We want a six-axis robot arm for small machine shops. They'll use it to load lathes and mills, do some assembly and marking, and a bit of light grinding. It has to carry 8 kg and reach 712 mm from the base axis to the wrist centre. Take the load's centre as 60 mm ahead of the tool face and 50 mm off its axis. It should repeat within 0.05 mm. The first three axes should do at least 200°/s and the wrist axes 300°/s, and the base should turn through 300° or more. We'd build about 400 a year at a middle price.

It stands between machines, so keep it under 300 mm wide at the shoulder. With the upper arm upright and the forearm level it must pass under a 950 mm guard roof. Two people carry it in, so 50 kg at most. Existing floor plates take four M12 screws on a 172 mm square, and tools follow ISO 9409-1-50-7-M6. Our own cabinet holds the drives and safety circuit and runs on 220 V. Grippers need two 6 bar air lines and eight 24 V signals at the forearm. Expect coolant splash and grinding dust; on the last cell the hoses kept snagging on fixtures.

These shops run the arm themselves and pay for every repair. Their fitter should manage wear parts and motors with hand tools, and find the zeros again without a measuring system. If the control loses its position, the arm mustn't wreck itself. We have our own mills, lathes and assembly hall, and the usual suppliers around us: foundries, moulders, forges, sheet-metal shops, grinders, platers, electronics assemblers, and motor and gearbox houses.

# The design

**What 8 kg asks of each joint**

I start with the links. J2 lies 40 mm ahead of J1 and 400 mm above the floor. The upper arm is 340 mm. The wrist centre J5 is 330 mm ahead of J3 and 40 mm above it, so 332 mm away. Stretched out, 40 + 340 + 332 = 712 mm. A longer upper arm with a shorter forearm gives the same reach, but 110 mm more on the upper arm would put the top at 954 mm, through the guard roof.

The tool face is 100 mm beyond J5, so the load's centre is 160 mm beyond it, or 168 mm with the side offset. For the arm's own weight I use estimated link masses: upper arm 12.6 kg, elbow 3.9, forearm 3.5, wrist 2.4, each with its drives. Static torque at the worst pose, against the joint's rating:

- J2: 8 × 9.81 × 0.840 = 66 N·m, plus about 70 for the arm, makes 136. Rated 178, peak 459.
- J3: 39 + 17 = 56 N·m. Rated 82.
- J4, wrist bent square: 13.2 + 1.2 = 14.4 N·m. Rated 28.
- J5: the same 14.4 N·m. Rated 16, the tightest joint.
- J6: 8 × 9.81 × 0.05 = 3.9 N·m. Rated 12.

J1 carries no weight but swings about 10 kg·m². Its 395 N·m peak gives roughly 40 rad/s², so it reaches 300°/s in 0.13 s, rotor inertia aside.

**Reducers without play**

One arcminute of play at J2 moves the tool face 772 × 0.00029 = 0.22 mm, over four times the repeat target. That rules out ordinary planetary gearboxes. I use strain-wave units with crossed-roller output bearings: size 32 at J1 and J2, 25 at J3, 20 at J4, 17 at J5 and J6.

The motors are 220 V servos with brakes and multi-turn encoders: 750 W on J1 and J2, 400 W on J3, 150 W on J4, 100 W on J5 and J6. J2 needs 136 / 120 = 1.1 N·m before losses, and 750 W at 3,000 rpm gives 2.4. The overall ratios are 101, 120, 101, 82, 100 and 51. With the motors' brief 6,000 rpm they allow at least the speeds I rate the joints for: 300, 240, 300, 375, 360 and 600°/s.

**Where the J2 motor goes**

The obvious place is outboard, behind the reducer. The reducer's back is 109 mm from the centre plane and the motor with brake and encoder is 116 mm long. That makes 225 mm on one side and 358 mm overall, against 300. So I turn the motor round and put it inside the arm's 140 mm wide barrel, on the J2 axis, where it ends 5 mm short of the left face. The shoulder is then 262 mm wide, including the clip pad on its left cover.

J1, J3, J4 and J5 are driven by toothed belts. At J1 and J4 this leaves the reducer's axis hollow for cables. At J3 and J5 the motor lies beside the joint instead of lengthening it.

**Forks, and a second bearing that doesn't fight the first**

A one-sided joint would be simpler, but J1's 395 N·m would then tilt a single bearing at J2. In a fork the two bearings are 159 mm apart, so the same torque is a pair of 2.5 kN forces at most. Shoulder, elbow and wrist each get a fork. The reducer sits in one cheek and a thin ball bearing on a hollow steel journal in the other. The journal has 0.15 mm of play until its bearing has lined it up. The outer ring slides in the inner link against a wave washer (200, 150 and 43 N), so tolerances across the fork barely load the crossed rollers.

Each link is centred by a pilot on the reducer and clocked by a diamond pin. At J4 six M4 bolts hold the forearm. If J3's whole 178 N·m peak tilts that joint with J4 at zero, four of them work, 22 mm from the tilt axis: 178 / (4 × 0.022) = 2.0 kN each. With J4 part turned it is 2.3 kN at worst. Fully tightened, a class 10.9 M4 clamps with about 6 kN, but its head then presses on the cast A356 with 270 MPa, beyond its yield. The bolts at J1, J2, J3 and J5 press at least as hard, so a lower torque or washers must be settled for all five before release.

**Cables through the axes**

An outside hose pack is easy to replace, but it snags and gets soaked. I run the harness inside: up through J1, the J2 and J3 journals, along J4 and through the J5 journal. Acetal sleeves of 28 and 16.5 mm bore keep it off the spinning shafts of J1 and J4. It has 340 mm free length for ±170° at J1, and 228 mm for ±180° at J4. That is hard twisting, so it is fine loose wires and thin screened pairs in braid, not one thick cable, and a wear part. Two 4 mm air hoses and ten user wires end at a plate on top of the forearm. In the base, two lithium cells behind a four-screw hatch keep the encoder counts; one can be changed while the other holds.

**Castings at 400 a year**

The six links are hollow, with bosses and curved skins. Milling from solid would turn most of each block into chips, and die-casting tools for that many large, cored shapes won't pay back at 400. Sand-cast A356 does. It asks for 1.2° draft, 1 to 2 mm of stock on machined faces and walls of about 3.5 to 7 mm. The six covers are cast too, because moulded ones need six steel moulds and take grinding sparks badly.

Flat plates are laser-cut: aluminium where they show, steel for the bottom plate and for the motor plates, whose threads hold the motors. Journals, tool flange and seal ring are turned C45. I make the J1 and J4 input pulleys, since stock pulleys don't have 45 and 28 mm bores. Other pulleys, belts, bearings, seals and the 72-contact connector are bought. Nitrile gaskets under the covers, lip seals at all six joints and the fork bearings' own seals are meant to keep coolant and dust out.

**When the count is lost**

J1, J2, J3 and J5 run onto polyurethane buffers 2 to 3° beyond the controller's limits. With the arm's weight helping the drive, a J2 stud sees (459 + 136) / 0.108 = 5.5 kN. Its 10.3 mm core, loaded 6.5 mm from its root, carries about 335 MPa. 42CrMo4 takes over 650 if quenched and tempered, which the drawing must call for. J1's stud sees less, 395 / 0.112 = 3.5 kN. J3's bumpers get up to (178 + 56) / 0.085 = 2.8 kN and J5's pin (37 + 14) / 0.036 = 1.4 kN; whether the polyurethane and the cast cheek round the pin take that has to be worked out. A crash at full speed is another matter: ½ × 10 × 5.2² is about 135 J at J1, and the studs will bend. They are pressed in and can be renewed once their joint is taken apart.

Each joint has a 2.5 mm slot on either side. One gauge key lies in both at zero, so no measuring system is needed.

**Building and opening it**

It goes together from the base up. The J1 reducer, belt and motor go into the base, then the shoulder is bolted on through an opening in its slot. The upper arm is lowered into the fork, its reducer pushed in from the right, its motor and journal from the left. The elbow follows in the same way, except that its motor goes in from the right. The J4 motor enters through the elbow's neck. Forearm and wrist come next. The harness is drawn in as the arm grows, and is plugged in before the covers close.

The J3 and J5 motors and belts lie under covers. The J2 motor comes out only after its journal, with the harness freed from it. The J1 belt is worse: the arm must come off the floor so that the bottom plate can be opened, the motor lowered and the base end of the harness freed. For the J4 belt or motor the forearm and J4 reducer come off, and for the J6 motor the flange and its reducer.

Taking off the J2, J3 or J5 motor, or the J3 or J5 belt, also takes away the brake, and the arm or wrist drops. At J2 and J3 the arm must first be propped or slung, in whatever pose it has stopped; at J5 the tool comes off first. Printed labels on the left shoulder cover, the right arm cover and the left forearm cover are to say so; they are thin film and aren't drawn, but must still go on the parts list. Two changes listed below, the wider opening in the base and the stop at J4, aren't in the model yet, and both must be in before its release.

**Check against the brief**

- Payload and reach: met, 8 kg and 712 mm. Holding still, J5 has only a tenth in hand, so its heating over a working cycle is to be tested.
- Light grinding: not shown. With 8 kg on, J5 has 1.6 N·m left, about 10 N at the load, so the buyer must name the grinder's weight and push.
- Repeat within 0.05 mm: to be tested.
- Speeds: met; slowest are J2 at 240°/s and J5 at 360°/s.
- Base turn: met, 340°.
- Width and height: met, 262 mm and 844 mm over the air fittings.
- Mass: adding up the links and wire gives about 43 kg, under 50; to be weighed.
- Floor plate and 220 V: met, with four 13.5 mm holes on the 172 mm square and 220 V motors.
- Air: two 4 mm hoses are in; their maker must confirm 6 bar in the arm's warmth.
- Eight signals: met. One or two wires must carry the supply, so eight would leave only six or seven. Sockets and harness have ten lines, for eight signals, 24 V and 0 V.
- Tool standard: met, with bolt circle, pin, 63 mm rim and the central 31.5 mm recess, without which tools with a spigot would need an adapter. The J6 pin sits 19.7 mm off the axis, which leaves 1.9 mm between its hole and the recess; at 17 mm the hole would cut into the recess's wall.
- Coolant and dust: to be tested.
- Snagging: the arm's hoses run inside, but the gripper's lie outside from the forearm plate on; whether clips keep them off fixtures is to be tried.
- Hand-tool service: met for batteries, zeros and, with the arm propped, the J3 and J5 motors and belts. The harness, the seals and the other motors and belts need the arm partly taken apart, which I count as missed. The base's rear box and the opening behind its connector plate must be widened past 120 mm, the width of the J1 motor's plate, to let out that motor and its belt. Whether a key reaches the screws from there is to be tried; whether the shops accept taking joints apart for the rest is a question for the buyer.
- Lost position: missed in part. The studs on J1 and J2 hold the drives' torque, but they bend in a crash at full speed; for the stops on J3 and J5 even the torque is still open. J4 and J6 have no hard stop, so J4 could wind up the harness and J6 the tool's hoses. Only the controller keeps the forearm off the base near both limits of J2. So I lay down a rule for the cabinet: once an encoder reports its count lost, or a motor has been changed, it lets the joints only creep, one at a time, at a twentieth of full speed and while the fitter holds a button, until the zeros are set. J1 then moves the load at 0.23 m/s, within the 0.25 of ISO 10218-1, and its 135 J shrink to 0.34. J4 needs a stop as well, for which it gives up part of its ±180°. The elbow's neck leaves a ring only 7 mm wide round the J4 reducer, and how a stop in it can take the 50 N·m peak, about 1 kN there, has to be worked out. J6 turns too far for a plain stop, so there the fitter has to watch the tool's hoses.
- Price: not costed; that must be done before release.

Two more risks: harness life needs a twisting test, and I expect small shrinkage voids in the shoulder and elbow castings, so the first ones should be cut open.

design.py (build123d, millimetres) builds the pieces and their assembly, and ends with product, the parts list, where each made piece names the folder of its shop programs. Its other words: bodies: what moves as one, the first standing still; joins: how the copies of a body hold; joints: a tree, each at 0 in the pose drawn; stops: copies that meet at the end of a range; couples: gears, screws, belts and cables; order: each copy with the way it comes from, and how far; show: about six seconds of the product at work; stands: false if it is held, hung or bolted down; mounted: what a wall, door or bench holds; yearly: how many are made in a year; spec: the ratings, loads, sizes and flows of such a product; drives: what moves each axis; tools: tool points with their payload; unit: two parts of one bought reducer or screw; harnesses: wires and cables with their ends, holds and runs, cut to length. Part 1 of 4:

FILE: design.py
"""Six-axis industrial arm, 8 kg, 712 mm. Each link is drawn about its own joint; right is -Y."""

import math
from collections import namedtuple
from functools import cache

from build123d import *


X, Y, Z = Vector(1, 0, 0), Vector(0, 1, 0), Vector(0, 0, 1)
RIGHT, LEFT = -1, 1
BOTH = (RIGHT, LEFT)
UP, DOWN = (Align.CENTER, Align.CENTER, Align.MIN), (Align.CENTER, Align.CENTER, Align.MAX)

# ================================================================ Axes
J1_Z = 220  # seam between base and shoulder
J2_X, J2_Z = 40, 400
UPPER_ARM = 340  # J2 to J3
ELBOW_RISE = 40  # J3 up to the J4 line
J4_X = 100  # J3 to the seam between elbow and forearm
FOREARM = 330  # J3 to J5, along the J4 line
FLANGE_X = 100
J5_POSE = 20
SEAM = 1  # gap at J1 and J4
RANGES = {"J1": (-170, 170), "J2": (-100, 135), "J3": (-195, 65), "J4": (-180, 180), "J5": (-120 - J5_POSE, 120 - J5_POSE), "J6": (-360, 360)}
OVERTRAVEL = {"J1": (2, 2), "J2": (2, 2), "J3": (2, 3), "J5": (3, 3)}  # from the controller's limits to the buffers; J4 and J6 have the controller's limits only
STOPS = {joint: (RANGES[joint][0] - low, RANGES[joint][1] + high) for joint, (low, high) in OVERTRAVEL.items()}
MARK_W, MARK_L, MARK_DEPTH = 2.5, 6, 1.5  # a slot on each side of each joint: one gauge key lies in both at the joint's zero

# ================================================================ Shop sizes
DRAFT, STOCK, RIM_STOCK, LEAD_IN = 1.2, 2, 1, 0.5
SLIP, TIGHT, PRESS = 0.03, 0.02, 0.045  # off a spigot; onto a ground bearing seat or pin; onto a pressed stud
RING_PRESS = 0.09  # onto the seat of the J1 seal ring, which goes on warm
BUFFER_GRIP = 0.3  # a polyurethane buffer is stretched onto its stud, or squeezed into its groove, by this much
GASKET, GASKET_GAP = 1, 0.8  # the sheet, and what a cover squeezes it to
PITCH = {2.5: 0.45, 3: 0.5, 4: 0.7, 5: 0.8, 6: 1, 10: 1}
TAP_DRILL = {2.5: 2.05, 3: 2.5, 4: 3.3, 5: 4.2, 6: 5, 10: 9}
CLEAR = {2.5: 2.9, 3: 3.4, 4: 4.5, 5: 5.5, 6: 6.6}
CAP_HEAD = {2.5: 4.5, 3: 5.5, 4: 7, 5: 8.5, 6: 10}
HEX_KEY = {2.5: 2, 3: 2.5, 4: 3, 5: 4, 6: 5}
DOWEL_D, DOWEL_L, SCREW_BOSS = 4, 8, 9
DOWEL_PROUD, DOWEL_LAND, DOWEL_FLANK = 3.5, 0.8, 30  # a diamond pin: how far it stands out of its link, the width of its two lands, the angle of its flanks
WASHER_T, CAST_GAP = 3, 1  # thick enough to bridge a wide hole; round a cover whose edge is left as cast
ACCESS_D, ACCESS_PLUG_L = 8.5, 4  # an M4 and its driver pass straight through, and a flush plug closes the hole

# ================================================================ Base
BARREL_R, BASE_WALL = 103, 6
FOOT, FOOT_T, FOOT_R = 210, 20, 22
FOOT_BOLTS, FOOT_BOLT_D, FOOT_SPOT_D, FOOT_SPOT_Z = 172, 13.5, 26, 16.5  # four M12 on ISO 7089 washers
FOOT_DOWELS = [(66, -93), (-66, 93)]  # two 8 H7
BOX_X, BOX_W, BOX_LOW, BOX_TOP, BOX_BLEND = -144, 132, 2, 198, 16
BOX_WINDOW = (104, 164)
BOTTOM_D, BOTTOM_T, BOTTOM_HOLE, BOTTOM_CIRCLE, LIP_Z = 200, 3, 172, 184, 12
BOTTOM_ANGLES = range(30, 360, 60)
DECK_Z, DECK_HOLE, THROAT_D = 173, 100, 170
J1_RAILS = [(x, s * 50) for x in (-54, -30) for s in BOTH]  # screws of the motor plate
DECK_BOSS_CIRCLE, DECK_BOSS_D, POST_ANGLES, EARTH_ANGLE = 136, 13, (75, -75), 45
PLUGS = {RIGHT: (-20, 163), LEFT: (0, 179)}
LUG_X, LUG_W, LUG_BLEND = -120, 16, 3  # the J1 stop, cast onto barrel and box
PANEL, PANEL_T, PANEL_Z = (130, 192), 5, 100
PANEL_SCREWS = [(s * 59, z) for s in BOTH for z in (-90, 0, 90)]
HATCH, HATCH_T, HATCH_UP, HATCH_WINDOW, HATCH_SCREWS = (88, 48), 2, 47, (62, 36), (76, 36)
PANEL_AIR, PANEL_SOCKET = [(-36, 2), (-12, 2)], (22, 2)
HOOD_DOWN, HOOD, HOOD_L, HOUSING_L = 53, (93, 43), 80, 32  # size 16B
HOUSING_FLANGE, HOUSING_SCREWS, HOUSING_WINDOW = (113, 45, 5), (103, 32), (86, 35)  # size 16B
GLAND_PITCH, GLAND_L, TRAILING_D, TRAILING_L = 44, 24, 19, 20
SOCKET_FLANGE, SOCKET_SCREWS, SOCKET_D, SOCKET_TAIL, FITTING_TAIL = 26, 19, 16, 7, 10
BOARD, BOARD_T, BOARD_SCREWS, STANDOFF_L, CELL_PITCH, HOLDER_PEG = (90, 58), 1.6, (76, 16), 25, 18, (23.25, 6)

# ================================================================ Shoulder
# A section is four arcs with blended corners. Its row: station, front, front corner (place, half width),
# bulge of the sides, rear corner (place, half width), rear, blend; at a round end, how far the sides lie back for draft.
SHOULDER_R, SHOULDER_SLOT, SHOULDER_SEAM, SHOULDER_STEP = 90, 72, 101, 262
SHOULDER_ROWS = [
    (J1_Z + SEAM - STOCK, 103, 66, 79, 24, -66, 79, -103, 20),
    (242, 102, 65, 87, 17, -60, 87, -98, 22),
    (262, 101, 63, 105, 6, -49, 105, -94, 18),
    (297, 104, 82, 117, 4, -53, 117, -84, 12),
    (337, 116, 105, 123, 4, -55, 123, -72, 10),
    (368, 127, 120, 124, 5, -52, 124, -63, 9),
]
COVER_Y, COVER_CROWN, COVER_EDGE, COVER_WALL = 124, 5, 9, 3.5
SADDLE_Z, SADDLE_R = 281, 12
SADDLE = [(-140, 254), (-82, SADDLE_Z), (69, SADDLE_Z), (140, 228)]  # floor of the slot
SADDLE_PLATE_D, SADDLE_PLATE_T, SADDLE_HOLE, SADDLE_SCALLOP, SADDLE_RIM_T = 121, 3, 100, 12, 5
SADDLE_SCREWS = [(s * x, s * y) for x, y in ((56, 0), (0, 56)) for s in BOTH]
SHOULDER_CHEEK = [(52, 276, 14), (J2_X, J2_Z, 87.5), (-25, 325, 35), (-37, 276, 14)]  # circles (x, z, radius) joined by tangents
SHOULDER_WELL = [(40, 287, 14), (50, 335, 30), (-20, 335, 22), (-28, 287, 14)]
SHOULDER_WALL, SHOULDER_RIM, SHOULDER_FLOOR, SKIRT = 7, 6, 86, (154, 146, 10)
SHOULDER_SCREWS = {111: [(49, 480.5), (-35, 431.5), (-52, 340), (95, 329), (119, 420)], 107: [(-33, 269), (48, 269)]}  # by the level of their heads
TOOLING_HOLE = (-37.5, 385)  # bolts the casting to the mill, and is then plugged
BADGE, BADGE_Z, BADGE_Y = (36, 18), 236, 100  # the oval recesses
STUD_D, STUD_CORE, STUD_L, STUD_SHANK, STUD_DEPTH = 15, 10, 11, 12, 20  # a steel core in a polyurethane sleeve
J1_STUD_X, J2_STUDS = 112, [(s * 24, 105) for s in BOTH]
STUD_TRACK = (98.5, 117, 82.5)  # inner and outer radius, floor
PAD, PAD_PITCH = (34, 13), 22  # pads for the user's cable clips
SHOULDER_PAD = (33, 133, 436)
J1_MARK, SHOULDER_TOP = (-99.5, 12), 489.5  # the root and length of one zero mark, and where the other lies

# ================================================================ Upper arm
# Outlines are circles (x, z, radius; negative if hollow) joined by tangents.
TRUNK = [(0, 0, 87), (224, 185, -182), (-17, 232, 56), (-22, 150, 62)]
TRUNK_Y, TRUNK_EDGE, ARM_WALL = 70, 10, 5
CHEEK = [(-21, 190, 59), (239, 212, -201), (0, UPPER_ARM, 68)]
CHEEK_Y, CHEEK_EDGE, ARM_SLOT, ARM_SEAM, ARM_RIM, ARM_LEAN, CHEEK_BLEND = 117, 11, 66, 99, 7.5, 8, 14
CROTCH, CROTCH_R = [(-110, 196), (-58, 224), (-22, 224), (20, 240), (70, 211)], 10  # floor of the slot
# The scoops under the slot give the turning forearm room: their radius, and rows (z, x of the deepest line).
SCOOPS = [(115, [(112, 58), (140, 45.5), (170, 36), (205, 27.5), (243, 22)]), (-250, [(116, -86.5), (175, -76.5), (234, -66.5)])]
BUMPER_D, BUMPER_H, BUMPER_STUD = 14, 6, 6
J3_STRIKES = [(85, 92.5), (112, -12)]  # where the J3 bumpers meet the elbow's top and the forearm's neck, from J3
J2_MARK_PAD, MARK_PAD = (0, TRUNK_Y + 0.5, 95), (18, 12)
ARM_FLOOR, ARM_CABLE_HOLE = 72, (-21, 174, 48)
ARM_SCREWS = {107: [(0, 401), (60, 352), (38.5, 263), (30, 178), (-20, 138), (-73.5, 181), (-68, 273), (-58, 359)]}
ARM_PAD = (-5, CHEEK_Y + 4, 338)

# ================================================================ Elbow
ELBOW_R, ELBOW_Y, ELBOW_WALL = 62, 64, 5
ELBOW_ROWS = [
    (-69.5, 13, 12, 58, 0.1, -4, 59, -5, 2, -4),
    (-66.5, 29, 27, 59, 0.4, -18, 61, -20, 3, -4),
    (-57, 52, 48, 56, 1.5, -36, 61, -39, 3, -3),
    (-43, 71, 66, 52, 3, -50, 61, -54, 3, -2),
    (-23, 86, 80, 48, 4, -61, 60, -65, 3, -1),
    (0, 94, 88, 45, 6, -65, 59, -69, 3),
    (24, 96, 90, 43, 8, -60, 57, -64, 3),
    (50, 96, 87, 41, 10, -43, 52, -50, 3),
    (76, 93, 81, 39, 12, -19, 44, -32, 3),
    (J4_X + STOCK, 92, 77, 36.5, 15.5, 3, 36.5, -12, 3),
]
ELBOW_PADS, ELBOW_PAD_Z = (22, 54), 99
LEDGE_D, LEDGE_T = 76, 9
J3_BORE_BEYOND = 7  # the bore behind the J3 bearing runs on so far, right through the sloping wall
VENT_AT, VENT_TILT, VENT = (74, 0, -35), 36, (12, 3)
J3_MARK_PAD, NECK_R, ELBOW_ACCESS_X = (0, ELBOW_Y - 1, 67), 52, -65.5

# ================================================================ Forearm
# Rows: station, half height, corner (half height, half width), bulge of the sides, blend.
FOREARM_X = J4_X + SEAM - FOREARM
FOREARM_ROWS = [(FOREARM_X - STOCK, 52, 37, 36.5, 15.5, 3), (-195, 52, 42, 45, 11, 3), (-150, 51.5, 46, 52, 9, 3), (-100, 51, 47.5, 56, 8.5, 3), (-50, 50, 47.5, 57, 8, 3)]
FORK_R, FORK_TIP, FORK_Y, FORK_CROWN, FORK_DEPTH, FORK_ROOT = 46, 48, 58, 8, 84, 18
FOREARM_SLOT, FOREARM_SEAM, FOREARM_WALL, FOREARM_RIM = 42.5, 50, 4.5, 8.5
INLAY = [(-180, 0, 24), (-140, 0, 39), (-80, 0, 45.5), (0, 0, 52)]  # edge of a cover
LIP_END, LIP_RUN_OUT, LIP_CUTTER = (-70, 47.5), 30, 16  # the lip round a cover ends where it is still 1 thick, and its run-out is milled away
FOREARM_SCREWS = {56: [(-73, 40.5), (-73, -40.5), (-2, 39.5), (-2, -39.5), (42, 0)], 54: [(-199, 0), (-153, 31.5), (-153, -31.5)]}
FOREARM_PAD, SMALL_PAD, SMALL_PAD_PITCH = (-70, 67, 24), (22, 12), 10
SERVICE, SERVICE_X, SERVICE_Z, SERVICE_WINDOW, SERVICE_SCREWS = (66, 62), -141, 47, (42, 48), (52, 50)
SERVICE_T, SERVICE_AIR, SERVICE_SOCKET = 3, [(-10, -15), (10, -15)], (0, 10)
FORK_TOP, WRIST_TOP, J6_MARK_ANGLE = 45.5, 43, 15  # where the zero marks of J5 and J6 lie

# ================================================================ Wrist
WRIST_R, WRIST_Y, WRIST_WALL, NOSE_X, NOSE_BORE = 44, 41, 4.5, 61, 64
WRIST_ROWS = [(22, 43.5, 38.5, 44, 0.5, 2), (37, 42, 32, 41, 3, 5), (50, 40.5, 29, 32, 9.5, 8), (NOSE_X + STOCK, 40, 28.3, 28.3, 11.7, 8)]
ADAPTER_T, ADAPTER_SPIGOT, END_RING_T = 6, 6, 8
PLUG_BAY, PLUG_BAY_R, PLUG_BAY_L, PLUG_BAY_END = (12, 30), 3, 30, (40, -6, 25)  # cored room for the power plug of the J6 motor
J5_STOP_R, J5_PIN, J5_BUFFER = 36, (6, 12), (8, 4)  # a pin in the right cheek runs in a groove of the wrist, between two buffers
J5_PIN_THREAD = (4, 6)  # DIN 7979 D: the pin is drawn by this thread before the wrist leaves its fork
TOOL_D, TOOL_CIRCLE, TOOL_THREAD, TOOL_PIN, TOOL_T = 63, 50, 6, 6, 11
TOOL_RECESS = (31.5, 6.5)  # H7, for the tool's spigot: diameter, depth

# ================================================================ Drives, all
Motor = namedtuple("Motor", "watts frame pilot circle screw shaft shaft_l flange_t stator_l brake_d brake_l encoder_d encoder_l grams amps")
SERVO_750 = Motor(750, 80, 70, 90, 6, 19, 35, 8, 64, 64, 29, 48, 23, 2700, 4.2)
SERVO_400 = Motor(400, 60, 50, 70, 5, 14, 30, 7, 66, 52, 28, 44, 20, 1500, 2.6)
SERVO_150 = Motor(150, 40, 30, 46, 4, 8, 20, 5, 54, 38, 22, 36, 16, 720, 1.5)
SERVO_100 = Motor(100, 40, 30, 46, 4, 8, 25, 5, 40, 38, 22, 36, 16, 580, 1.1)
MOTOR_SPIGOT, SOCKET_MOUTH = 2.5, 6
KEYS = {8: (3, 1.2), 14: (5, 2), 19: (6, 2.5), 28: (3, 1.2), 45: (5, 2)}  # by shaft: width, and how far it stands out

# Strain-wave units: z = 0 is the output face, the case runs from front to back.
Gear = namedtuple("Gear", "size case_d case_circle case_screw case_angles out_d out_circle out_screw out_angles dowel front back o_ring grams")
TWELVE, EIGHT, SIX = range(0, 360, 30), [22.5 + 45 * k for k in range(8)], range(0, 360, 60)
GEAR_32 = Gear(32, 142, 132, 5, TWELVE, 112, 100, 6, EIGHT, (-50, 0), 21, 46, 75, 3100)
GEAR_25 = Gear(25, 110, 102, 4, TWELVE, 86, 76, 5, EIGHT, (-38, 0), 17, 35, 56, 1440)
GEAR_20 = Gear(20, 90, 83, 3, TWELVE, 70, 62, 4, (45, 90, 135, 225, 270, 315), (-31, 0), 14, 27, 0, 800)
GEAR_17 = Gear(17, 80, 73, 3, TWELVE, 58, 50, 3, EIGHT, (3.8, 19.3), 12, 22, 22, 500)  # its pin stands between the tool's recess and the screws
GEAR_FLAT = Gear(17, 70, 63, 3, range(0, 360, 45), 44, 32, 4, SIX, (0, 9), 17, 20.5, 0, 380)
FLAT_BODY_D, J6_SPIGOT, O_CORD, J4_HEADS_SUNK = 56, (38, 2), 1.5, 3.5

Pulley = namedtuple("Pulley", "teeth pitch width bore hub_d hub_l")
Stage = namedtuple("Stage", "driver driven belt_l belt_w level")  # level: the belt's middle above the motor's face
SMALL_PULLEY = Pulley(25, 3, 7, 8, 20, 7)
STAGES = {
    "J1": Stage(Pulley(32, 5, 17, 19, 36, 9), Pulley(40, 5, 17, 45, 0, 0), 310, 15, 24),
    "J3": Stage(Pulley(24, 5, 11, 14, 30, 9), Pulley(30, 5, 11, 14, 0, 0), 450, 9, 23.5),
    "J4": Stage(SMALL_PULLEY, Pulley(40, 3, 8, 28, 0, 0), 189, 6, 16),
    "J5": Stage(SMALL_PULLEY, Pulley(25, 3, 7, 8, 0, 0), 297, 6, 21.5),
}
HTD = {5: (0.57, 3.2, 2.2, 1.7, 0.4), 3: (0.38, 1.9, 1.3, 1.2, 0.25)}  # by pitch: pitch line over the tips, groove width, groove depth, belt's back, tip radius
PULLEY_FLANGE, PULLEY_LIP, PULLEY_ROOM, TENSION = 1.5, 2, 2, 4
Circlip = namedtuple("Circlip", "t groove_d width collar")
CIRCLIPS = {"J1": Circlip(1.75, 42.5, 4.7, 3.8), "J3": Circlip(1, 13.4, 2.1, 1.6), "J4": Circlip(1.5, 26.6, 3.2, 2.1), "J5": Circlip(0.8, 7.6, 1.5, 1.3)}  # DIN 471
CIRCLIP_RELIEF = (20, 1.5)  # in the left forearm cover, over the end of the J5 input shaft
PLATE_T = {"J1": 6, "J3": 5, "J4": 5, "J5": 5}
OUTPUT_WALL = {"J1": 10, "J2": 12, "J3": 8, "J4": 8, "J5": 5}
J3_EARS, J4_EARS, J5_EARS = [(u, s * 38) for u in (-9, 9) for s in BOTH], [(-s * 26, 26) for s in BOTH], [(s * 25.5, -12) for s in BOTH]
J4_LUG_T, J4_SLOT = 6.2, (7.5, 4.5)  # the J4 plate is screwed from behind through slots in two lugs
FRONT_WALLS = {"J2": 4, "J6": 5.5}  # between a reducer's output face and its grease; on J6 the pin's blind hole ends in it
END_BOLTS = {"J2": (6, 16, 6), "J6": (3, 10, 4)}  # draws a wave generator onto the end of its motor's shaft: thread, length, web

Ring = namedtuple("Ring", "bore d width")
BEARINGS = {"J2": Ring(100, 125, 13), "J3": Ring(75, 95, 10), "J5": Ring(35, 47, 7)}  # 6820, 6815, 6807
INPUT_BEARINGS = {"J1": Ring(50, 65, 7), "J3": Ring(17, 30, 7), "J4": Ring(30, 42, 7), "J5": Ring(10, 19, 5)}  # two sealed 6810, 6903, 6806, 6800 take each belt's pull
INPUT_GRAMS = {"J1": 550, "J3": 200, "J4": 220, "J5": 80}  # what they, their housings and the input shaft add to a reducer
SEALS = {"J1": Ring(160, 180, 8), "J2": Ring(112, 124, 7), "J3": Ring(86, 95, 5), "J4": Ring(70, 90, 4), "J5": Ring(56, 66, 4), "J6": Ring(58, 66, 4)}
Journal = namedtuple("Journal", "flange_d flange_t circle screw angles reach bore")
JOURNALS = {"J2": Journal(146, 5, 136, 4, EIGHT, 14, 92), "J3": Journal(110, 4, 103, 3, EIGHT, 10, 68), "J5": Journal(63, 3.5, 56, 3, range(30, 360, 60), 6, 29)}
WAVE_ROOM, BEARING_PROUD = 2, 1.2  # the wave washer takes up 0.4 either way across a fork
WaveWasher = namedtuple("WaveWasher", "width t waves newtons")
WAVE_WASHERS = {"J2": WaveWasher(3, 0.8, 6, 200), "J3": WaveWasher(3, 0.7, 5, 150), "J5": WaveWasher(2, 0.5, 3, 43)}
JOURNAL_PLAY = 0.15  # a journal floats by this play until its bearing has lined it up and its screws are tight
Sleeve = namedtuple("Sleeve", "collar_d d bore length")
SLEEVES = {"J1": Sleeve(70, 33, 28, 109), "J4": Sleeve(42, 19.5, 16.5, 66)}
BRACKET_T, BRACKET_W, BRACKET_H, BRACKET_PITCH, BRACKET_HEEL, BRACKET_STEM, BRACKET_BAR = 1.5, 26, 24, 16, 6, 8, 6
SHORT_REACH, LONG_REACH, TALL_REACH, TALL_H, TALL_HEEL = 18, 31, 13, 46, 4.2
POST, WRIST_POST, POST_STUD = (8, 90, 5), (5, 40, 3), 6  # diameter, length, thread
MOUNT_EAR, MOUNT_EAR_T = -9, 1.5


def centre_distance(stage):
    small, large = (p.teeth * p.pitch / math.pi for p in stage[:2])
    free = stage.belt_l - math.pi * (small + large) / 2
    return (free + math.sqrt(free ** 2 - 2 * (large - small) ** 2)) / 4


SPAN = {joint: centre_distance(stage) for joint, stage in STAGES.items()}
J1_EARS = [(x + SPAN["J1"], y) for x, y in J1_RAILS]
ARM_LINE = Z.rotate(Axis.Y, ARM_LEAN)

# ================================================================ Where things stand
LINK = {
    "base": Location(),
    "shoulder": Location(),
    "upper arm": Pos(J2_X, 0, J2_Z),
    "elbow": Pos(J2_X, 0, J2_Z + UPPER_ARM),
    "forearm": Pos(J2_X + FOREARM, 0, J2_Z + UPPER_ARM + ELBOW_RISE),
}
LINK["wrist"] = LINK["flange"] = LINK["forearm"] * Rot(0, J5_POSE, 0)


def frame(link, origin, z, x):
    """A plane given in a link's coordinates, as it lies in the product."""
    return Plane(LINK[link] * Plane(origin, x, z).location)


def within(link, plane):
    return Plane(LINK[link].inverse() * plane.location)


def flipped(plane):
    return Plane(plane.origin, plane.x_dir, -plane.z_dir)


def on(plane, points, z=0):
    return [plane.from_local_coords((u, v, z)) for u, v in points]


def circle_of(d, angles):
    return [(d / 2 * math.cos(math.radians(a)), d / 2 * math.sin(math.radians(a))) for a in angles]


def corners(width, height, at=(0, 0)):
    return [(at[0] + s * width / 2, at[1] + t * height / 2) for s in BOTH for t in BOTH]


def places(plane, points):
    return [plane.location * Pos(u, v) for u, v in points]


def motor_holes(motor):
    return circle_of(motor.circle, range(45, 360, 90 if motor.frame > 40 else 180))


GEAR_AT = {
    "J1": frame("base", (0, 0, 230), -Z, X),
    "J2": frame("upper arm", (0, -63, 0), -Y, X),
    "J3": frame("elbow", (0, -57, 0), -Y, X),
    "J4": frame("elbow", (109, 0, ELBOW_RISE), -X, Z),
    "J5": frame("forearm", (0, 30, 0), Y, X),
    "J6": frame("wrist", (FLANGE_X - TOOL_T, 0, 0), -X, Z),
}
J5_OUTPUT_AT = frame("wrist", (0, 30, 0), Y, X)
MOTOR_AT = {
    "J1": frame("base", (-SPAN["J1"], 0, 132), Z, X),
    "J2": GEAR_AT["J2"].offset(-OUTPUT_WALL["J2"]),
    "J3": frame("elbow", -79 * Y - SPAN["J3"] * ARM_LINE, -Y, -ARM_LINE),
    "J4": frame("elbow", (44, 0, ELBOW_RISE - SPAN["J4"]), X, Y),
    "J5": frame("forearm", (-SPAN["J5"], 33, 0), Y, -Z),
    "J6": frame("wrist", (NOSE_X - ADAPTER_SPIGOT, 0, 0), X, Z),
}
GEARS = {"J1": GEAR_32, "J2": GEAR_32, "J3": GEAR_25, "J4": GEAR_20, "J5": GEAR_FLAT, "J6": GEAR_17}
MOTORS = {"J1": SERVO_750, "J2": SERVO_750, "J3": SERVO_400, "J4": SERVO_150, "J5": SERVO_100, "J6": SERVO_100}
JOURNAL_AT = {joint: frame(link, (0, s * (half + JOURNALS[joint].reach), 0), s * Y, X)
              for joint, link, s, half in (("J2", "upper arm", LEFT, TRUNK_Y), ("J3", "elbow", LEFT, ELBOW_Y), ("J5", "forearm", RIGHT, WRIST_Y))}
PANEL_AT = frame("base", (BOX_X - GASKET_GAP, 0, PANEL_Z), -X, -Y)
PANEL_FACE = PANEL_AT.offset(PANEL_T)
HATCH_AT = Plane(PANEL_FACE.location * Pos(0, HATCH_UP, GASKET_GAP))
HOUSING_AT = Plane(PANEL_FACE.location * Pos(0, -HOOD_DOWN))
BOARD_AT = Plane(PANEL_FACE.location * Pos(0, HATCH_UP, -STANDOFF_L - BOARD_T))
SERVICE_AT = frame("forearm", (SERVICE_X, 0, SERVICE_Z + GASKET_GAP), Z, X)
SERVICE_FACE = SERVICE_AT.offset(SERVICE_T)
VENT_PLACE = frame("elbow", VENT_AT, (-Z).rotate(Axis.Y, -VENT_TILT), Y)
J4_TOP_BOLT = circle_of(GEAR_20.out_circle, GEAR_20.out_angles)[0]
BRACKET_AT = {
    "J1": frame("shoulder", (41, 0, 230 + OUTPUT_WALL["J1"]), Z, -X),
    "J2": frame("shoulder", (-15, 84, 312), Y, X),
    "J3": frame("upper arm", (-38, 74, 220), Y, X),
    "J4": frame("elbow", (109 + OUTPUT_WALL["J4"], 0, ELBOW_RISE + J4_TOP_BOLT[0]), X, -Z),
}
BRACKET_HOLES = [(0, s * BRACKET_PITCH / 2) for s in BOTH]
BASE_POSTS, BASE_EARTH = circle_of(DECK_BOSS_CIRCLE, POST_ANGLES), circle_of(DECK_BOSS_CIRCLE, [EARTH_ANGLE])[0]
J2_POST, J3_POST, J6_POST, ELBOW_EARTH, EARTH_LUG = (-3, 47), (-27, 27), (-13, 23.5), (0, 31), 0.8
RAIL_Z, J3_BOLT_FACE = MOTOR_AT["J1"].origin.Z + PLATE_T["J1"], GEAR_AT["J3"].offset(-OUTPUT_WALL["J3"])
EARTH_AT = {  # bare machined faces
    "base": flipped(Plane((*BASE_EARTH, RAIL_Z))),
    "shoulder": Plane((-43, 0, BRACKET_AT["J1"].origin.Z)),
    "upper arm": frame("upper arm", (8, 74, 213), Y, X),
    "elbow": flipped(Plane(J3_BOLT_FACE.location * Pos(*ELBOW_EARTH))),
    "forearm": frame("forearm", (-82, -FOREARM_SEAM, 20), -Y, X),
}
TIE_MOUNT_AT = frame("forearm", (-72, -FOREARM_SEAM, 0), -Y, X)


# ================================================================ Shaping
def bezier(a, way_a, b, way_b):
    """The cubic that runs like an arc from a to b."""
    handle = (b - a).length / (3 * math.cos(math.radians(way_a.get_angle(way_b)) / 4) ** 2)
    return Edge.make_bezier(a, a + way_a * handle, b - way_b * handle, b)


def section(along, station, front, a, half_a, bulge, b, half_b, rear, blend, lean):
    """One row as a closed wire across the X or Z axis."""
    def at(u, y):
        level = station - lean * bool(y)
        return Vector(u, y, level) if along == "Z" else Vector(level, y, u)

    chord = math.hypot(a - b, half_a - half_b)
    u, y = (a + b) / 2 + bulge * (half_b - half_a) / chord, (half_a + half_b) / 2 + bulge * (a - b) / chord
    ring = [at(a, -half_a), at(front, 0), at(a, half_a), at(u, y), at(b, half_b), at(rear, 0), at(b, -half_b), at(u, -y), at(a, -half_a)]
    ends = []
    for k in range(0, 8, 2):
        arc = Edge.make_three_point_arc(*ring[k:k + 3])
        cut = min(blend / arc.length, 0.35)
        ends += [(arc @ cut, arc % cut), (arc @ (1 - cut), arc % (1 - cut))]
    return Wire([bezier(*p, *q) for p, q in zip(ends, ends[1:] + ends[:1])])


def even(rows, count):
    """Rows at even steps, on curves that pass through the given ones without overshoot."""
    steps = [math.hypot(b[0] - a[0], max(abs(b[k] - a[k]) for k in (1, 7))) for a, b in zip(rows, rows[1:])]
    rates = [[(v - u) / h for u, v in zip(a, b)] for a, b, h in zip(rows, rows[1:], steps)]
    slopes = [rates[0], *([2 * p * q / (p + q) if p * q > 0 else 0 for p, q in zip(a, b)] for a, b in zip(rates, rates[1:])), rates[-1]]
    out = []
    for i in range(count):
        s, k = i * sum(steps) / (count - 1), 0
        while k < len(steps) - 1 and s > steps[k]:
            s, k = s - steps[k], k + 1
        t, h = s / steps[k], steps[k]
        out.append([(1 + 2 * t) * (1 - t) ** 2 * a + t * (1 - t) ** 2 * h * p + t * t * (3 - 2 * t) * b + t * t * (t - 1) * h * q
                    for a, b, p, q in zip(rows[k], rows[k + 1], slopes[k], slopes[k + 1])])
    return out


def lofted(along, rows, count=22):
    wires = [section(along, *row) for row in even([(*row, 0)[:10] for row in rows], count)]
    ends = [Face.make_surface(wire) if any(row[9:]) else Face(wire) for wire, row in ((wires[0], rows[0]), (wires[-1], rows[-1]))]
    return Solid(Shell([*Shell.make_loft(wires).faces(), *ends]))


def inset(row, wall):
    """The row of the room inside a wall."""
    station, front, a, half_a, bulge, b, half_b, rear, *rest = row
    return station, front - wall, a - wall, half_a - wall, bulge, b + wall, half_b - wall, rear + wall, *rest


def side(y):
    """The plane at y with sketch axes X and Z; it looks along -Y."""
    return Plane.XZ.offset(-y)


def tangent_outline(circles, grow=0):
    """The face round circles (x, y, radius), anticlockwise; a negative radius is passed on its inside."""
    circles = [(Vector(x, y), r + grow) for x, y, r in circles]
    lines = []
    for (p, r), (q, s) in zip(circles, circles[1:] + circles[:1]):
        out = (q - p).normalized().rotate(Axis.Z, -math.degrees(math.acos((r - s) / (q - p).length)))
        lines.append(Edge.make_line(p + out * r, q + out * s))
    arcs = [Edge.make_tangent_arc(a @ 1, a % 1, b @ 0) for a, b in zip(lines, lines[1:] + lines[:1])]
    return Face(Wire(lines + arcs))


def tongues(circles, points, length=12):
    """From each point near an outline, a span that runs square to it and outward."""
    beyond = tangent_outline(circles, length).outer_wire()
    return [(p, p + (beyond.closest_points(p)[0] - p).normalized() * length) for p in map(Vector, points)]


def slot_along(start, end, width):
    with BuildSketch() as sketch:
        SlotCenterPoint((start + end) / 2, end, width)
    return sketch.face()


def screw_bosses(circles, screws, width=SCREW_BOSS):
    return [slot_along(*span, width) for span in tongues(circles, sum(screws.values(), []))]


def scalloped(circles, grow, screws, width=SCREW_BOSS):
    """The opening inside a rim that has a boss for each screw."""
    with BuildSketch() as sketch:
        add(tangent_outline(circles, grow))
        add(screw_bosses(circles, screws, width), mode=Mode.SUBTRACT)
    return sketch.face()


def slab(circles, half_width, edge, grow=0):
    """An outline drawn out to both sides with draft, its rims rounded."""
    with BuildPart() as part:
        with BuildSketch(Plane.XZ):
            add(tangent_outline(circles, grow))
        extrude(amount=half_width, both=True, taper=DRAFT)
        fillet([e for e in part.edges() if abs(e.center().Y) > half_width - 0.01], edge)
    return part.part


def fork_slot(floor, half_width, corner, wall=0):
    """The room between two cheeks, open upward; with wall, the same with its wall round it."""
    floor = [(x, z - wall) for x, z in floor]
    top = floor[0][1] + 300
    with BuildPart() as part:
        with BuildSketch(Plane.XZ) as profile:
            Polygon(*floor, (floor[-1][0], top), (floor[0][0], top), align=None)
            fillet(profile.vertices().sort_by(Axis.X)[2:-2], 12)
        extrude(amount=half_width + wall, both=True)
        fillet([e for e in part.edges() if abs(e.center().Y) > 1 and floor[0][0] + 1 < e.center().X < floor[-1][0] - 1 and e.center().Z < top - 1], corner + wall)
    return part.part


def extruded(face, amount, way=None):
    with BuildPart() as part:
        extrude(face, amount, dir=way)
    return part.part


def rod(plane, d, low, high):
    return Solid.make_cylinder(d / 2, high - low, plane.offset(low))


def block(x, y, z):
    (x0, x1), (y0, y1), (z0, z1) = sorted(x), sorted(y), sorted(z)
    return Solid.make_box(x1 - x0, y1 - y0, z1 - z0, Plane((x0, y0, z0)))


def rounded(size, radius):
    with BuildSketch() as sketch:
        if radius < min(size) / 2:
            RectangleRounded(*size, radius)
        else:
            SlotOverall(*size)
    return sketch.face()


def revolved(profile):
    """The solid of a profile of (radius, z) about Z."""
    with BuildPart() as part:
        with BuildSketch(Plane.XZ):
            Polygon(*profile, align=None)
        revolve(axis=Axis.Z)
    return part.part


def pad(plane, size=PAD, depth=7):
    """An oblong boss that widens from its face down into a wall."""
    return Solid.make_loft([plane * rounded(size, size[1]).outer_wire(), plane.offset(-depth) * rounded([v + 1 for v in size], size[1]).outer_wire()])


FAR = (-600, 600)

# ================================================================ Machined features
# Each stands on a plane that looks out of the metal.
Facing = namedtuple("Facing", "name plane size")
Pocket = namedtuple("Pocket", "name plane outline height")
Seat = namedtuple("Seat", "name plane d depth cored fit", defaults=(0, False))
Spigot = namedtuple("Spigot", "name plane d depth outer_d")
BackSeat = namedtuple("BackSeat", "name plane d depth hole")
Notches = namedtuple("Notches", "name plane spans d height")
Slit = namedtuple("Slit", Notches._fields)
Slot = namedtuple("Slot", "name plane outline height")
Holes = namedtuple("Holes", "name plane points d depth kind", defaults=("drilled",))  # or spotfaced, reamed, tapped, tapped through


def cutters(cut):
    """The solids that a feature takes away."""
    plane = cut.plane
    if isinstance(cut, Facing):
        return [plane * block((-cut.size[0] / 2, cut.size[0] / 2), (-cut.size[1] / 2, cut.size[1] / 2), (0, STOCK + 2))]
    if isinstance(cut, (Pocket, Slot)):
        return [extruded(plane * cut.outline, cut.height, plane.z_dir)]
    if isinstance(cut, (Notches, Slit)):
        return [extruded(plane * slot_along(*span, cut.d), cut.height, plane.z_dir) for span in cut.spans]
    r, floor = cut.d / 2, -cut.depth
    if isinstance(cut, Seat):
        mouth = [(r, -LEAD_IN), (r + LEAD_IN, 0)] if cut.fit else [(r, 0)]
        return [plane * revolved([(0, floor), (r, floor), *mouth, (0, 0)])]
    if isinstance(cut, Spigot):
        return [plane * revolved([(r, floor), (cut.outer_d / 2, floor), (cut.outer_d / 2, 0), (r - LEAD_IN, 0), (r, -LEAD_IN)])]
    if isinstance(cut, BackSeat):
        return [rod(plane, cut.d, floor - STOCK - 2, floor)]
    bottom = [(0, floor)]
    if cut.kind in ("tapped", "reamed"):
        pilot, extra = (TAP_DRILL[cut.d] / 2, 2 * PITCH[cut.d]) if cut.kind == "tapped" else (r - 0.1, 1)
        bottom = [(0, floor - extra - 0.6 * pilot), (pilot, floor - extra), (pilot, floor)]
    hole = revolved([*bottom, (r, floor), (r, 1), (0, 1)])
    return [place * hole for place in places(plane, cut.points)]


def machine(cuts):
    """Takes the features away from the part being built: faces and seats one by one, then all holes."""
    for cut in cuts:
        if not isinstance(cut, Holes) or cut.kind == "spotfaced":
            add(cutters(cut), mode=Mode.SUBTRACT, clean=False)
    add([hole for cut in cuts if isinstance(cut, Holes) and cut.kind != "spotfaced" for hole in cutters(cut)], mode=Mode.SUBTRACT, clean=False)


def threads(cuts):
    return [{"male": False, "d": cut.d, "pitch": PITCH[cut.d], "from": mouth, "to": mouth - cut.plane.z_dir * cut.depth}
            for cut in cuts if isinstance(cut, Holes) and "tapped" in cut.kind for mouth in on(cut.plane, cut.points)]


def output_cuts(joint, at, recess, cored):
    """Where a link is centred on a reducer's output, clocked and bolted to it."""
    gear = GEARS[joint]
    return [Seat(f"{joint} output pilot", at.offset(recess), gear.out_d, recess, cored, True),
            Holes(f"{joint} output bolts", at, circle_of(gear.out_circle, gear.out_angles), CLEAR[gear.out_screw], OUTPUT_WALL[joint] + 0.5),
            Holes(f"{joint} dowel", at, [gear.dowel], DOWEL_D, min(OUTPUT_WALL[joint] + 0.5, 5.5) if joint == "J5" else 4.5, "reamed")]


def case_holes(joint, at, depth, kind):
    gear = GEARS[joint]
    return Holes(f"{joint} case screws", at, circle_of(gear.case_circle, gear.case_angles), gear.case_screw, depth, kind)


def journal_cuts(joint, link, wall, recess=STOCK):
    """Where a journal sits in the far cheek of a fork."""
    journal, pilot, at = JOURNALS[joint], BEARINGS[joint].d + 1, within(link, JOURNAL_AT[joint])
    return [Seat(f"{joint} journal face", at.offset(recess + 1), journal.flange_d + 1, recess + 1, pilot - 2 * STOCK),
            Seat(f"{joint} journal pilot", at, pilot, wall + 0.5, pilot - 2 * STOCK, True),
            Holes(f"{joint} journal screws", at, circle_of(journal.circle, journal.angles), journal.screw, wall, "tapped through")]


def bearing_cuts(joint, link, shoulder, beyond=5):
    ring, at = BEARINGS[joint], within(link, JOURNAL_AT[joint]).offset(-JOURNALS[joint].reach)
    return [Seat(f"{joint} bearing shoulder", at, shoulder, ring.width + beyond, shoulder - 2 * STOCK),
            Seat(f"{joint} bearing seat", at, ring.d, ring.width + WAVE_ROOM - BEARING_PROUD, shoulder, True)]


def bracket_cuts(joint, link):
    at = within(link, BRACKET_AT[joint])
    return [Pocket("bracket pad", Plane(at.location * Pos(6, 0)), rounded((30, 32), 6.5), STOCK + 1), Holes("bracket screws", at, BRACKET_HOLES, 4, 6, "tapped")]


def zero_mark(joint, floor, root, way, length=MARK_L, height=MARK_L):
    """A slot that begins at root and runs out along way."""
    root, way = Vector(root), Vector(way).normalized()
    return Notches(f"{joint} zero mark", floor, [(root + way * MARK_W / 2, root + way * length)], MARK_W, height)


def boss_face(name, plane):
    return Pocket(name, plane, rounded((20, 19), 9), STOCK + 1)


def outward(s, y):
    """The plane at y on one side, looking out."""
    return Plane((0, s * y, 0), X, s * Y)


def seen(s, points):
    """Points (x, z) on such a plane."""
    return [(x, -s * z) for x, z in points]


def rim_holes(s, seam, screws, d, depth, kind="tapped"):
    return Holes("cover screws", outward(s, seam), seen(s, sum(screws.values(), [])), d, depth, kind)


def cover_cuts(s, seam, screws, d, middle, size, outline=None):
    """A cover's rim and screw holes. With an outline, the highest seats are notches that open to the edge; the others are spot-faced."""
    cuts = [Facing("rim", Plane((middle[0], s * (seam + GASKET_GAP), middle[1]), X, -s * Y), size)]
    for level, points in screws.items():
        if outline and level == max(screws):
            spans = [[Vector(p.X, -s * p.Y) for p in span] for span in tongues(outline, points)]
            cuts.append(Notches("screw notches", outward(s, level), spans, CAP_HEAD[d] + 1, 16))
        else:
            cuts.append(Holes("screw seats", outward(s, level + 10), seen(s, points), CAP_HEAD[d] + 1, 10, "spotfaced"))
        cuts.append(Holes("screw holes", flipped(outward(s, seam + GASKET_GAP)), seen(-s, points), CLEAR[d], level - seam))
    return cuts


def pad_holes(plane, pitch=PAD_PITCH):
    return Holes("clip screws", plane, [(s * pitch / 2, 0) for s in BOTH], 3, 4, "tapped")


# ================================================================ Base
DECK_TOP = GEAR_AT["J1"].origin.Z - GEAR_32.back
BOTTOM_AT = flipped(Plane.XY.offset(BOTTOM_T + 0.5))
BOTTOM_SEAT = BOTTOM_AT.offset(-GASKET_GAP)
PLUG_AT = {s: Plane((x, s * math.sqrt(BARREL_R ** 2 - x ** 2), z), X, s * Y) for s, (x, z) in PLUGS.items()}


@cache
def base_body():
    """The casting's outside, with its machining stock."""
    with BuildPart() as foot:
        with BuildSketch(Plane.XZ):
            with Locations((0, FOOT_T)):
                Rectangle(FOOT + 2, 2 * FOOT_T, align=(Align.CENTER, Align.MAX))
        extrude(amount=FOOT / 2, both=True, taper=DRAFT)
        fillet([e for e in foot.edges() if abs((e % 0).Z) > 0.9 and abs(e.center().Y) > 1], FOOT_R)
        split(bisect_by=Plane.XY.offset(-STOCK))
    with BuildPart() as lug:
        with BuildSketch(Plane.XZ):
            with Locations((LUG_X, BOX_TOP - 3)):
                Rectangle(25, J1_Z + STOCK - BOX_TOP + 2.9, align=Align.MIN)
        extrude(amount=LUG_W / 2, both=True, taper=DRAFT)
    with BuildPart() as part:
        with BuildSketch(Plane.XZ):
            with Locations((BOX_X - 20, BOX_LOW)):
                Rectangle(120, BOX_TOP - BOX_LOW, align=Align.MIN)
        extrude(amount=BARREL_R, both=True, taper=DRAFT)
        with BuildSketch() as plan:
            with Locations((BOX_X - STOCK, 0)):
                Rectangle(100, BOX_W, align=(Align.MIN, Align.CENTER))
            Circle(BARREL_R - 0.3)
            fillet([v for v in plan.vertices() if BOX_X < v.X < 0], BOX_BLEND)
        extrude(amount=J1_Z, mode=Mode.INTERSECT)
        add(rod(Plane.XY, 2 * BARREL_R, -STOCK, J1_Z + STOCK))
        add([foot.part, lug.part])
        fillet([e for e in part.edges() if abs(abs(e.center().Y) - LUG_W / 2) < 0.01 and LUG_X + 1 < e.center().X < 0 and BOX_TOP - 1 < e.center().Z < J1_Z], LUG_BLEND)
    return part.part


@cache
def base_room():
    inner, half, deck = BARREL_R - BASE_WALL, BOX_W / 2 - BASE_WALL, DECK_TOP + STOCK
    seat, ledge = SEALS["J1"].d / 2 - STOCK, J1_Z - SEALS["J1"].width + STOCK
    with BuildPart() as part:
        add(extruded(PANEL_AT.offset(-12 - GASKET_GAP) * rounded((2 * half, BOX_TOP - BOX_LOW - 2 * BASE_WALL - 1), 4), 70, X))
        add([rod(Plane.XY, 2 * BARREL_R, DECK_Z - 4, J1_Z), block((-FOOT / 2 - 6, 0), FAR, (0, LIP_Z))], mode=Mode.SUBTRACT)
        add(revolved([(0, -10), (BOTTOM_HOLE / 2, -10), (BOTTOM_HOLE / 2, LIP_Z), (inner - 2, LIP_Z), (inner, LIP_Z + 2), (inner, DECK_Z - 3), (inner - 3, DECK_Z), (DECK_HOLE / 2, DECK_Z),
                      (DECK_HOLE / 2, deck), (inner - 3, deck), (inner, deck + 3), (inner, ledge - 10), (THROAT_D / 2, ledge - 6), (THROAT_D / 2, ledge), (seat, ledge), (seat, J1_Z + 10), (0, J1_Z + 10)]))
        add(extruded(PANEL_AT.offset(10) * rounded(BOX_WINDOW, 6), 10 - BARREL_R - BOX_X, X))
        add(block((-BARREL_R, -THROAT_D / 2 - 1.5), (-14, 14), (DECK_Z + 4, ledge)), mode=Mode.SUBTRACT)
        add(rod(Plane((-SPAN["J1"], 0, 0)), SERVO_750.encoder_d + 4, -9, LIP_Z + 1))  # the J1 motor sinks in here to let its belt off
        with BuildSketch(Plane.XY.offset(RAIL_Z - STOCK)):
            for a, b in zip(J1_RAILS[:2], J1_RAILS[2:]):
                SlotCenterPoint(((a[0] + b[0]) / 2, a[1]), b, DECK_BOSS_D)
            with Locations(*BASE_POSTS, BASE_EARTH):
                Circle(DECK_BOSS_D / 2)
        extrude(amount=DECK_Z - RAIL_Z + 2 * STOCK, mode=Mode.SUBTRACT)
    return part.part


BASE_CUTS = [
    Facing("foot", flipped(Plane.XY), (FOOT + 8, FOOT + 8)),
    Seat("bottom plate recess", flipped(Plane.XY), BOTTOM_D + 1, BOTTOM_SEAT.origin.Z, BOTTOM_HOLE),
    Holes("bottom plate screws", BOTTOM_SEAT, circle_of(BOTTOM_CIRCLE, BOTTOM_ANGLES), 4, LIP_Z - BOTTOM_SEAT.origin.Z, "tapped through"),
    *(Pocket("motor rail", Plane((-42, s * 50, RAIL_Z), X, -Z), rounded((45, 21), 10.5), STOCK + 1) for s in BOTH),
    Holes("motor plate screws", flipped(Plane.XY.offset(RAIL_Z)), J1_RAILS, 5, 12, "tapped"),
    *(boss_face("deck boss", flipped(Plane((*at, RAIL_Z)))) for at in (*BASE_POSTS, BASE_EARTH)),
    Holes("cable posts", flipped(Plane.XY.offset(RAIL_Z)), BASE_POSTS, POST[2], 8, "tapped"),
    Holes("earth screw", EARTH_AT["base"], [(0, 0)], 4, 9, "tapped"),
    Facing("top", Plane.XY.offset(J1_Z), (4 - 2 * LUG_X, FOOT)),
    zero_mark("J1", Plane.XY.offset(J1_Z - MARK_DEPTH), (J1_MARK[0], 0), -X, 2 * MARK_L, MARK_DEPTH),
    Seat("J1 seal seat", Plane.XY.offset(J1_Z), SEALS["J1"].d, SEALS["J1"].width, THROAT_D, True),
    Seat("J1 case pilot", Plane.XY.offset(DECK_TOP + STOCK), GEAR_32.case_d, STOCK, DECK_HOLE, True),
    case_holes("J1", Plane.XY.offset(DECK_TOP), DECK_TOP - DECK_Z, "tapped through"),
    Holes("floor bolts", flipped(Plane.XY.offset(-STOCK)), corners(FOOT_BOLTS, FOOT_BOLTS), FOOT_BOLT_D, FOOT_T + STOCK),
    Holes("floor bolt seats", Plane.XY.offset(FOOT_T), corners(FOOT_BOLTS, FOOT_BOLTS), FOOT_SPOT_D, FOOT_T - FOOT_SPOT_Z, "spotfaced"),
    Holes("floor dowels", flipped(Plane.XY), [(x, -y) for x, y in FOOT_DOWELS], 8, FOOT_T, "reamed"),
    Facing("connector face", PANEL_AT.offset(-GASKET_GAP), (BOX_W + 4, BOX_TOP + 4)),
    Holes("connector plate screws", PANEL_AT.offset(-GASKET_GAP), PANEL_SCREWS, 4, 8, "tapped"),
    *(Holes("plug", PLUG_AT[s], [(0, 0)], 6, BASE_WALL + 2, kind) for s, kind in zip(BOTH, ("tapped through", "tapped"))),
]


def casting(body, room, cuts):
    with BuildPart() as part:
        add(body, clean=False)
        add(room, mode=Mode.SUBTRACT, clean=False)
        machine(cuts)
    return part.part


def make_base():
    return casting(base_body(), base_room(), BASE_CUTS)


# ================================================================ Shoulder
@cache
def shoulder_skin(wall=0):
    """Shoulder and both of its covers as one body."""
    rows = [inset(row, wall) for row in SHOULDER_ROWS]
    radius, edge = SHOULDER_R - wall, COVER_EDGE - wall
    for angle in (0, 15, 30, 45, 58, 70, 79, 87):
        cos, sin = math.cos(math.radians(angle)), math.sin(math.radians(angle))
        over = max(edge - radius * (1 - sin), 0)
        half = COVER_Y - wall - 2 * sin - (edge - math.sqrt(edge ** 2 - over ** 2)) / 2
        middle, corner = (radius + 3) * cos, (radius - 4) * cos
        rows.append((J2_Z + (radius + 2) * sin, J2_X + middle, J2_X + corner, half, COVER_CROWN * cos ** 2, J2_X - corner, half, J2_X - middle, COVER_EDGE, 6 * sin))
    return lofted("Z", rows, 22)


HUB_Z = J1_Z + SEAM
HUB_TOP = GEAR_AT["J1"].origin.Z + OUTPUT_WALL["J1"]
SKIRT_END = flipped(Plane.XY.offset(HUB_Z - SKIRT[2]))

@cache
def shoulder_body():
    with BuildPart() as part:
        add(shoulder_skin(), clean=False)
        add([block(FAR, (s * (SHOULDER_SEAM + STOCK), s * 200), (SHOULDER_STEP + STOCK, 600)) for s in BOTH], mode=Mode.SUBTRACT, clean=False)
        add(rod(SKIRT_END, SKIRT[0] + 2 * STOCK, -SKIRT[2], STOCK), clean=False)
        with Locations((J1_STUD_X, 0, HUB_Z - STOCK)):  # lug of the J1 stop
            add(revolved([(0, 0), (11, 0), (11, 22), (8, 28), (0, 30)]), clean=False)
        add(extruded(side(0) * tangent_outline([(95, HUB_Z + 3, 2), (J1_STUD_X - 2, HUB_Z + 3, 2), (J1_STUD_X - 2, HUB_Z + 19, 2), (95, HUB_Z + 36, 2)]), 18, Y).translate(-9 * Y), clean=False)
    return part.part


def stud_track():
    """The J2 studs run in this groove of the right cheek, and stop at its ends."""
    inner, outer, floor = STUD_TRACK
    x, z = J2_STUDS[1]
    lead = math.degrees(math.atan2(x, z) + math.asin(STUD_D / 2 / math.hypot(x, z)))
    low, high = STOPS["J2"]
    with BuildPart() as part:
        with BuildSketch(Plane.XY.rotated((0, high + lead - 90, 0))):
            Polygon((inner, -floor), (outer, -floor), (outer, 1 - SHOULDER_SLOT), (inner, 1 - SHOULDER_SLOT), align=None)
        revolve(axis=Axis((0, 0, 0), -Y), revolution_arc=high - low + 2 * lead)
    return part.part.translate((J2_X, 0, J2_Z))


def saddle_opening():
    """Under the saddle plate, with a scallop over each J1 bolt."""
    with BuildSketch() as sketch:
        Circle(SADDLE_HOLE / 2)
        with Locations(*circle_of(GEAR_32.out_circle, EIGHT)):
            Circle(SADDLE_SCALLOP / 2)
    return sketch.face()


@cache
def shoulder_room():
    floor, hub, hole = HUB_Z + SHOULDER_WALL, HUB_TOP + STOCK, SLEEVES["J1"].collar_d / 2 - STOCK
    pilot, face, half = GEAR_32.out_d / 2 - STOCK, GEAR_AT["J1"].origin.Z - STOCK, SHOULDER_SEAM - SHOULDER_WALL
    with BuildPart() as chamber:
        add(shoulder_skin(SHOULDER_WALL - 1), clean=False)
        add(block(FAR, (-half, half), (floor, SADDLE_Z + 8)), mode=Mode.INTERSECT, clean=False)
        add(extruded(side(-SHOULDER_FLOOR - 1) * tangent_outline(SHOULDER_WELL), 2 * SHOULDER_FLOOR + 2, Y), clean=False)
        add([fork_slot(SADDLE, SHOULDER_SLOT, SADDLE_R, SHOULDER_WALL), rod(Plane((J2_X, 0, J2_Z), X, Y), GEAR_32.case_d + 14, -100, 100)], mode=Mode.SUBTRACT, clean=False)
        add([revolved([(0, HUB_Z), (66, HUB_Z), (61, hub), (0, hub)]), BRACKET_AT["J2"] * block((-6, 8), (-13, 13), (-10, STOCK + 2)),
             block((-17, 17), (BADGE_Y - 10, BADGE_Y), (HUB_Z, BADGE_Z + 6)), SADDLE_SEAT * block((-65, 65), (-SHOULDER_SLOT, SHOULDER_SLOT), (-SADDLE_RIM_T, 2))], mode=Mode.SUBTRACT, clean=False)
    with BuildPart() as part:
        add([fork_slot(SADDLE, SHOULDER_SLOT, SADDLE_R), stud_track(), extruded(Plane.XY.offset(hub + 10) * saddle_opening(), SADDLE_Z - hub, Z)])
        add(revolved([(0, 200), (SKIRT[1] / 2, 200), (SKIRT[1] / 2, HUB_Z), (pilot, HUB_Z), (pilot, face), (hole, face), (hole, hub + 11), (0, hub + 11)]))
        for s, bore in ((RIGHT, SEALS["J2"].d), (LEFT, BEARINGS["J2"].d + 1)):
            add(extruded(side(s * SHOULDER_FLOOR) * scalloped(SHOULDER_CHEEK, -SHOULDER_RIM, SHOULDER_SCREWS), 25, s * Y))
            add(rod(Plane((J2_X, 0, J2_Z), X, s * Y), bore - 2 * STOCK, SHOULDER_SLOT - 5, SHOULDER_FLOOR + 5))
        add(chamber.part, clean=False)
    return part.part


J2_CASE = GEAR_AT["J2"].offset(GEAR_32.front)
J2_CHEEK_T = -J2_CASE.origin.Y - SHOULDER_SLOT
SADDLE_AT = Plane.XY.offset(SADDLE_Z - SADDLE_PLATE_T)
SADDLE_SEAT = SADDLE_AT.offset(-GASKET_GAP)
SHOULDER_CUTS = [
    *(Holes("tooling hole", outward(s, SHOULDER_FLOOR), seen(s, [TOOLING_HOLE]), 6, SHOULDER_FLOOR - SHOULDER_SLOT, "tapped through") for s in BOTH),
    Facing("skirt", SKIRT_END, (SKIRT[0] + 8, SKIRT[0] + 8)),
    Spigot("J1 seal ring seat", SKIRT_END, SKIRT[0] + RING_PRESS, SKIRT[2], 250),
    zero_mark("J1", flipped(Plane.XY.offset(HUB_Z + J1_MARK[1])), (J1_MARK[0], 0), -X, height=J1_MARK[1]),
    zero_mark("J2", Plane.XY.offset(SHOULDER_TOP - MARK_DEPTH), (J2_X, SHOULDER_SLOT + MARK_L), -Y, MARK_L + 2, 2 * MARK_DEPTH),
    *output_cuts("J1", GEAR_AT["J1"], GEAR_AT["J1"].origin.Z - HUB_Z, SLEEVES["J1"].collar_d - 2 * STOCK),
    Seat("sleeve bore", GEAR_AT["J1"], SLEEVES["J1"].collar_d, OUTPUT_WALL["J1"] + STOCK + 1, SLEEVES["J1"].collar_d - 2 * STOCK, True),
    BackSeat("J1 bolt face", GEAR_AT["J1"], 112, OUTPUT_WALL["J1"], SLEEVES["J1"].collar_d),
    Holes("bracket screws", GEAR_AT["J1"], [(BRACKET_AT["J1"].origin.X, v) for _, v in BRACKET_HOLES], 4, OUTPUT_WALL["J1"], "tapped through"),
    Holes("earth screw", GEAR_AT["J1"], [(EARTH_AT["shoulder"].origin.X, 0)], 4, OUTPUT_WALL["J1"], "tapped through"),
    Holes("J1 stud", flipped(Plane.XY.offset(HUB_Z)), [(J1_STUD_X, 0)], STUD_SHANK, STUD_DEPTH, "reamed"),
    *(Pocket("cover face", Plane((J2_X, s * SHOULDER_SEAM, SHOULDER_STEP + 125), X, s * Y), rounded((260, 250), 11), 14) for s in BOTH),
    *(Pocket("oval recess", Plane((0, s * BADGE_Y, BADGE_Z), X, s * Y), rounded(BADGE, BADGE[1]), 8) for s in BOTH),
    Holes("clip screws", Plane((0, BADGE_Y, BADGE_Z), X, Y), [(-PAD_PITCH / 2, 0), (0, 0), (PAD_PITCH / 2, 0)], 4, 5, "tapped"),
    *(rim_holes(s, SHOULDER_SEAM, {level: SHOULDER_SCREWS[level]}, 4, 8, kind) for s in BOTH for level, kind in zip(SHOULDER_SCREWS, ("tapped", "tapped through"))),
    Seat("J2 case pilot", J2_CASE.offset(STOCK), GEAR_32.case_d, STOCK, SEALS["J2"].d - 2 * STOCK, True),
    Seat("J2 seal seat", J2_CASE, SEALS["J2"].d, J2_CHEEK_T + 0.5, SEALS["J2"].d - 2 * STOCK, True),
    case_holes("J2", J2_CASE, J2_CHEEK_T, "tapped through"),
    *journal_cuts("J2", "shoulder", J2_CHEEK_T),
    *bracket_cuts("J2", "shoulder"),
    BackSeat("saddle plate seat", GEAR_AT["J1"], SADDLE_PLATE_D + 1, SADDLE_SEAT.origin.Z - GEAR_AT["J1"].origin.Z, SLEEVES["J1"].collar_d),
    Holes("saddle plate screws", SADDLE_SEAT, SADDLE_SCREWS, 3, SADDLE_RIM_T, "tapped through"),
]


def make_shoulder():
    return casting(shoulder_body(), shoulder_room(), SHOULDER_CUTS)


def cover_room(s, seam, outline, rim, inner_skin, screws=None):
    """The hollow of a cover: inside its wall, and inside the rim that carries its screws."""
    with BuildPart() as part:
        add(Solid.make_loft([side(s * y) * tangent_outline(outline, grow).outer_wire() for y, grow in ((seam - 3, -rim), (seam + 37, -rim - 1.5))], ruled=True))
        for boss in screw_bosses(outline, screws or {}, SCREW_BOSS + 3):
            extrude(side(s * (seam - 4)) * boss, 42, dir=s * Y, taper=-DRAFT, mode=Mode.SUBTRACT)
        add(inner_skin, mode=Mode.INTERSECT, clean=False)
    return part.part


@cache
def shoulder_cover_body(s):
    with BuildPart() as part:
        add(shoulder_skin(), clean=False)
        with BuildSketch(Plane.YZ):
            low, step = s * (SHOULDER_SEAM - RIM_STOCK), SHOULDER_STEP + CAST_GAP
            Polygon((low, step), (s * 200, step + 3), (s * 200, 600), (low, 600), align=None)
        extrude(amount=300, both=True, mode=Mode.INTERSECT, clean=False)
        if s == LEFT:
            add(pad(Plane(SHOULDER_PAD, X, Y)), clean=False)
    return part.part


@cache
def shoulder_cover_room(s):
    return cover_room(s, SHOULDER_SEAM, SHOULDER_CHEEK, SHOULDER_RIM, shoulder_skin(COVER_WALL), SHOULDER_SCREWS)


def shoulder_cover_cuts(s):
    return cover_cuts(s, SHOULDER_SEAM, SHOULDER_SCREWS, 4, (34, 376), (204, 236), SHOULDER_CHEEK) + [pad_holes(Plane(SHOULDER_PAD, X, Y))] * (s == LEFT)


def make_right_shoulder_cover():
    return casting(shoulder_cover_body(RIGHT), shoulder_cover_room(RIGHT), shoulder_cover_cuts(RIGHT))


def make_left_shoulder_cover():
    return casting(shoulder_cover_body(LEFT), shoulder_cover_room(LEFT), shoulder_cover_cuts(LEFT))


# ================================================================ Upper arm
J2_OUTPUT, J2_MOTOR = within("upper arm", GEAR_AT["J2"]), within("upper arm", MOTOR_AT["J2"])
J3_CASE, J3_MOTOR = within("upper arm", GEAR_AT["J3"]).offset(GEAR_25.front), within("upper arm", MOTOR_AT["J3"])
J3_CHEEK_T = -J3_CASE.origin.Y - ARM_SLOT
J2_SHOULDER_D, J3_SHOULDER_D, J5_SHOULDER_D = 117, 88, 43  # what the support bearings' outer rings stand on
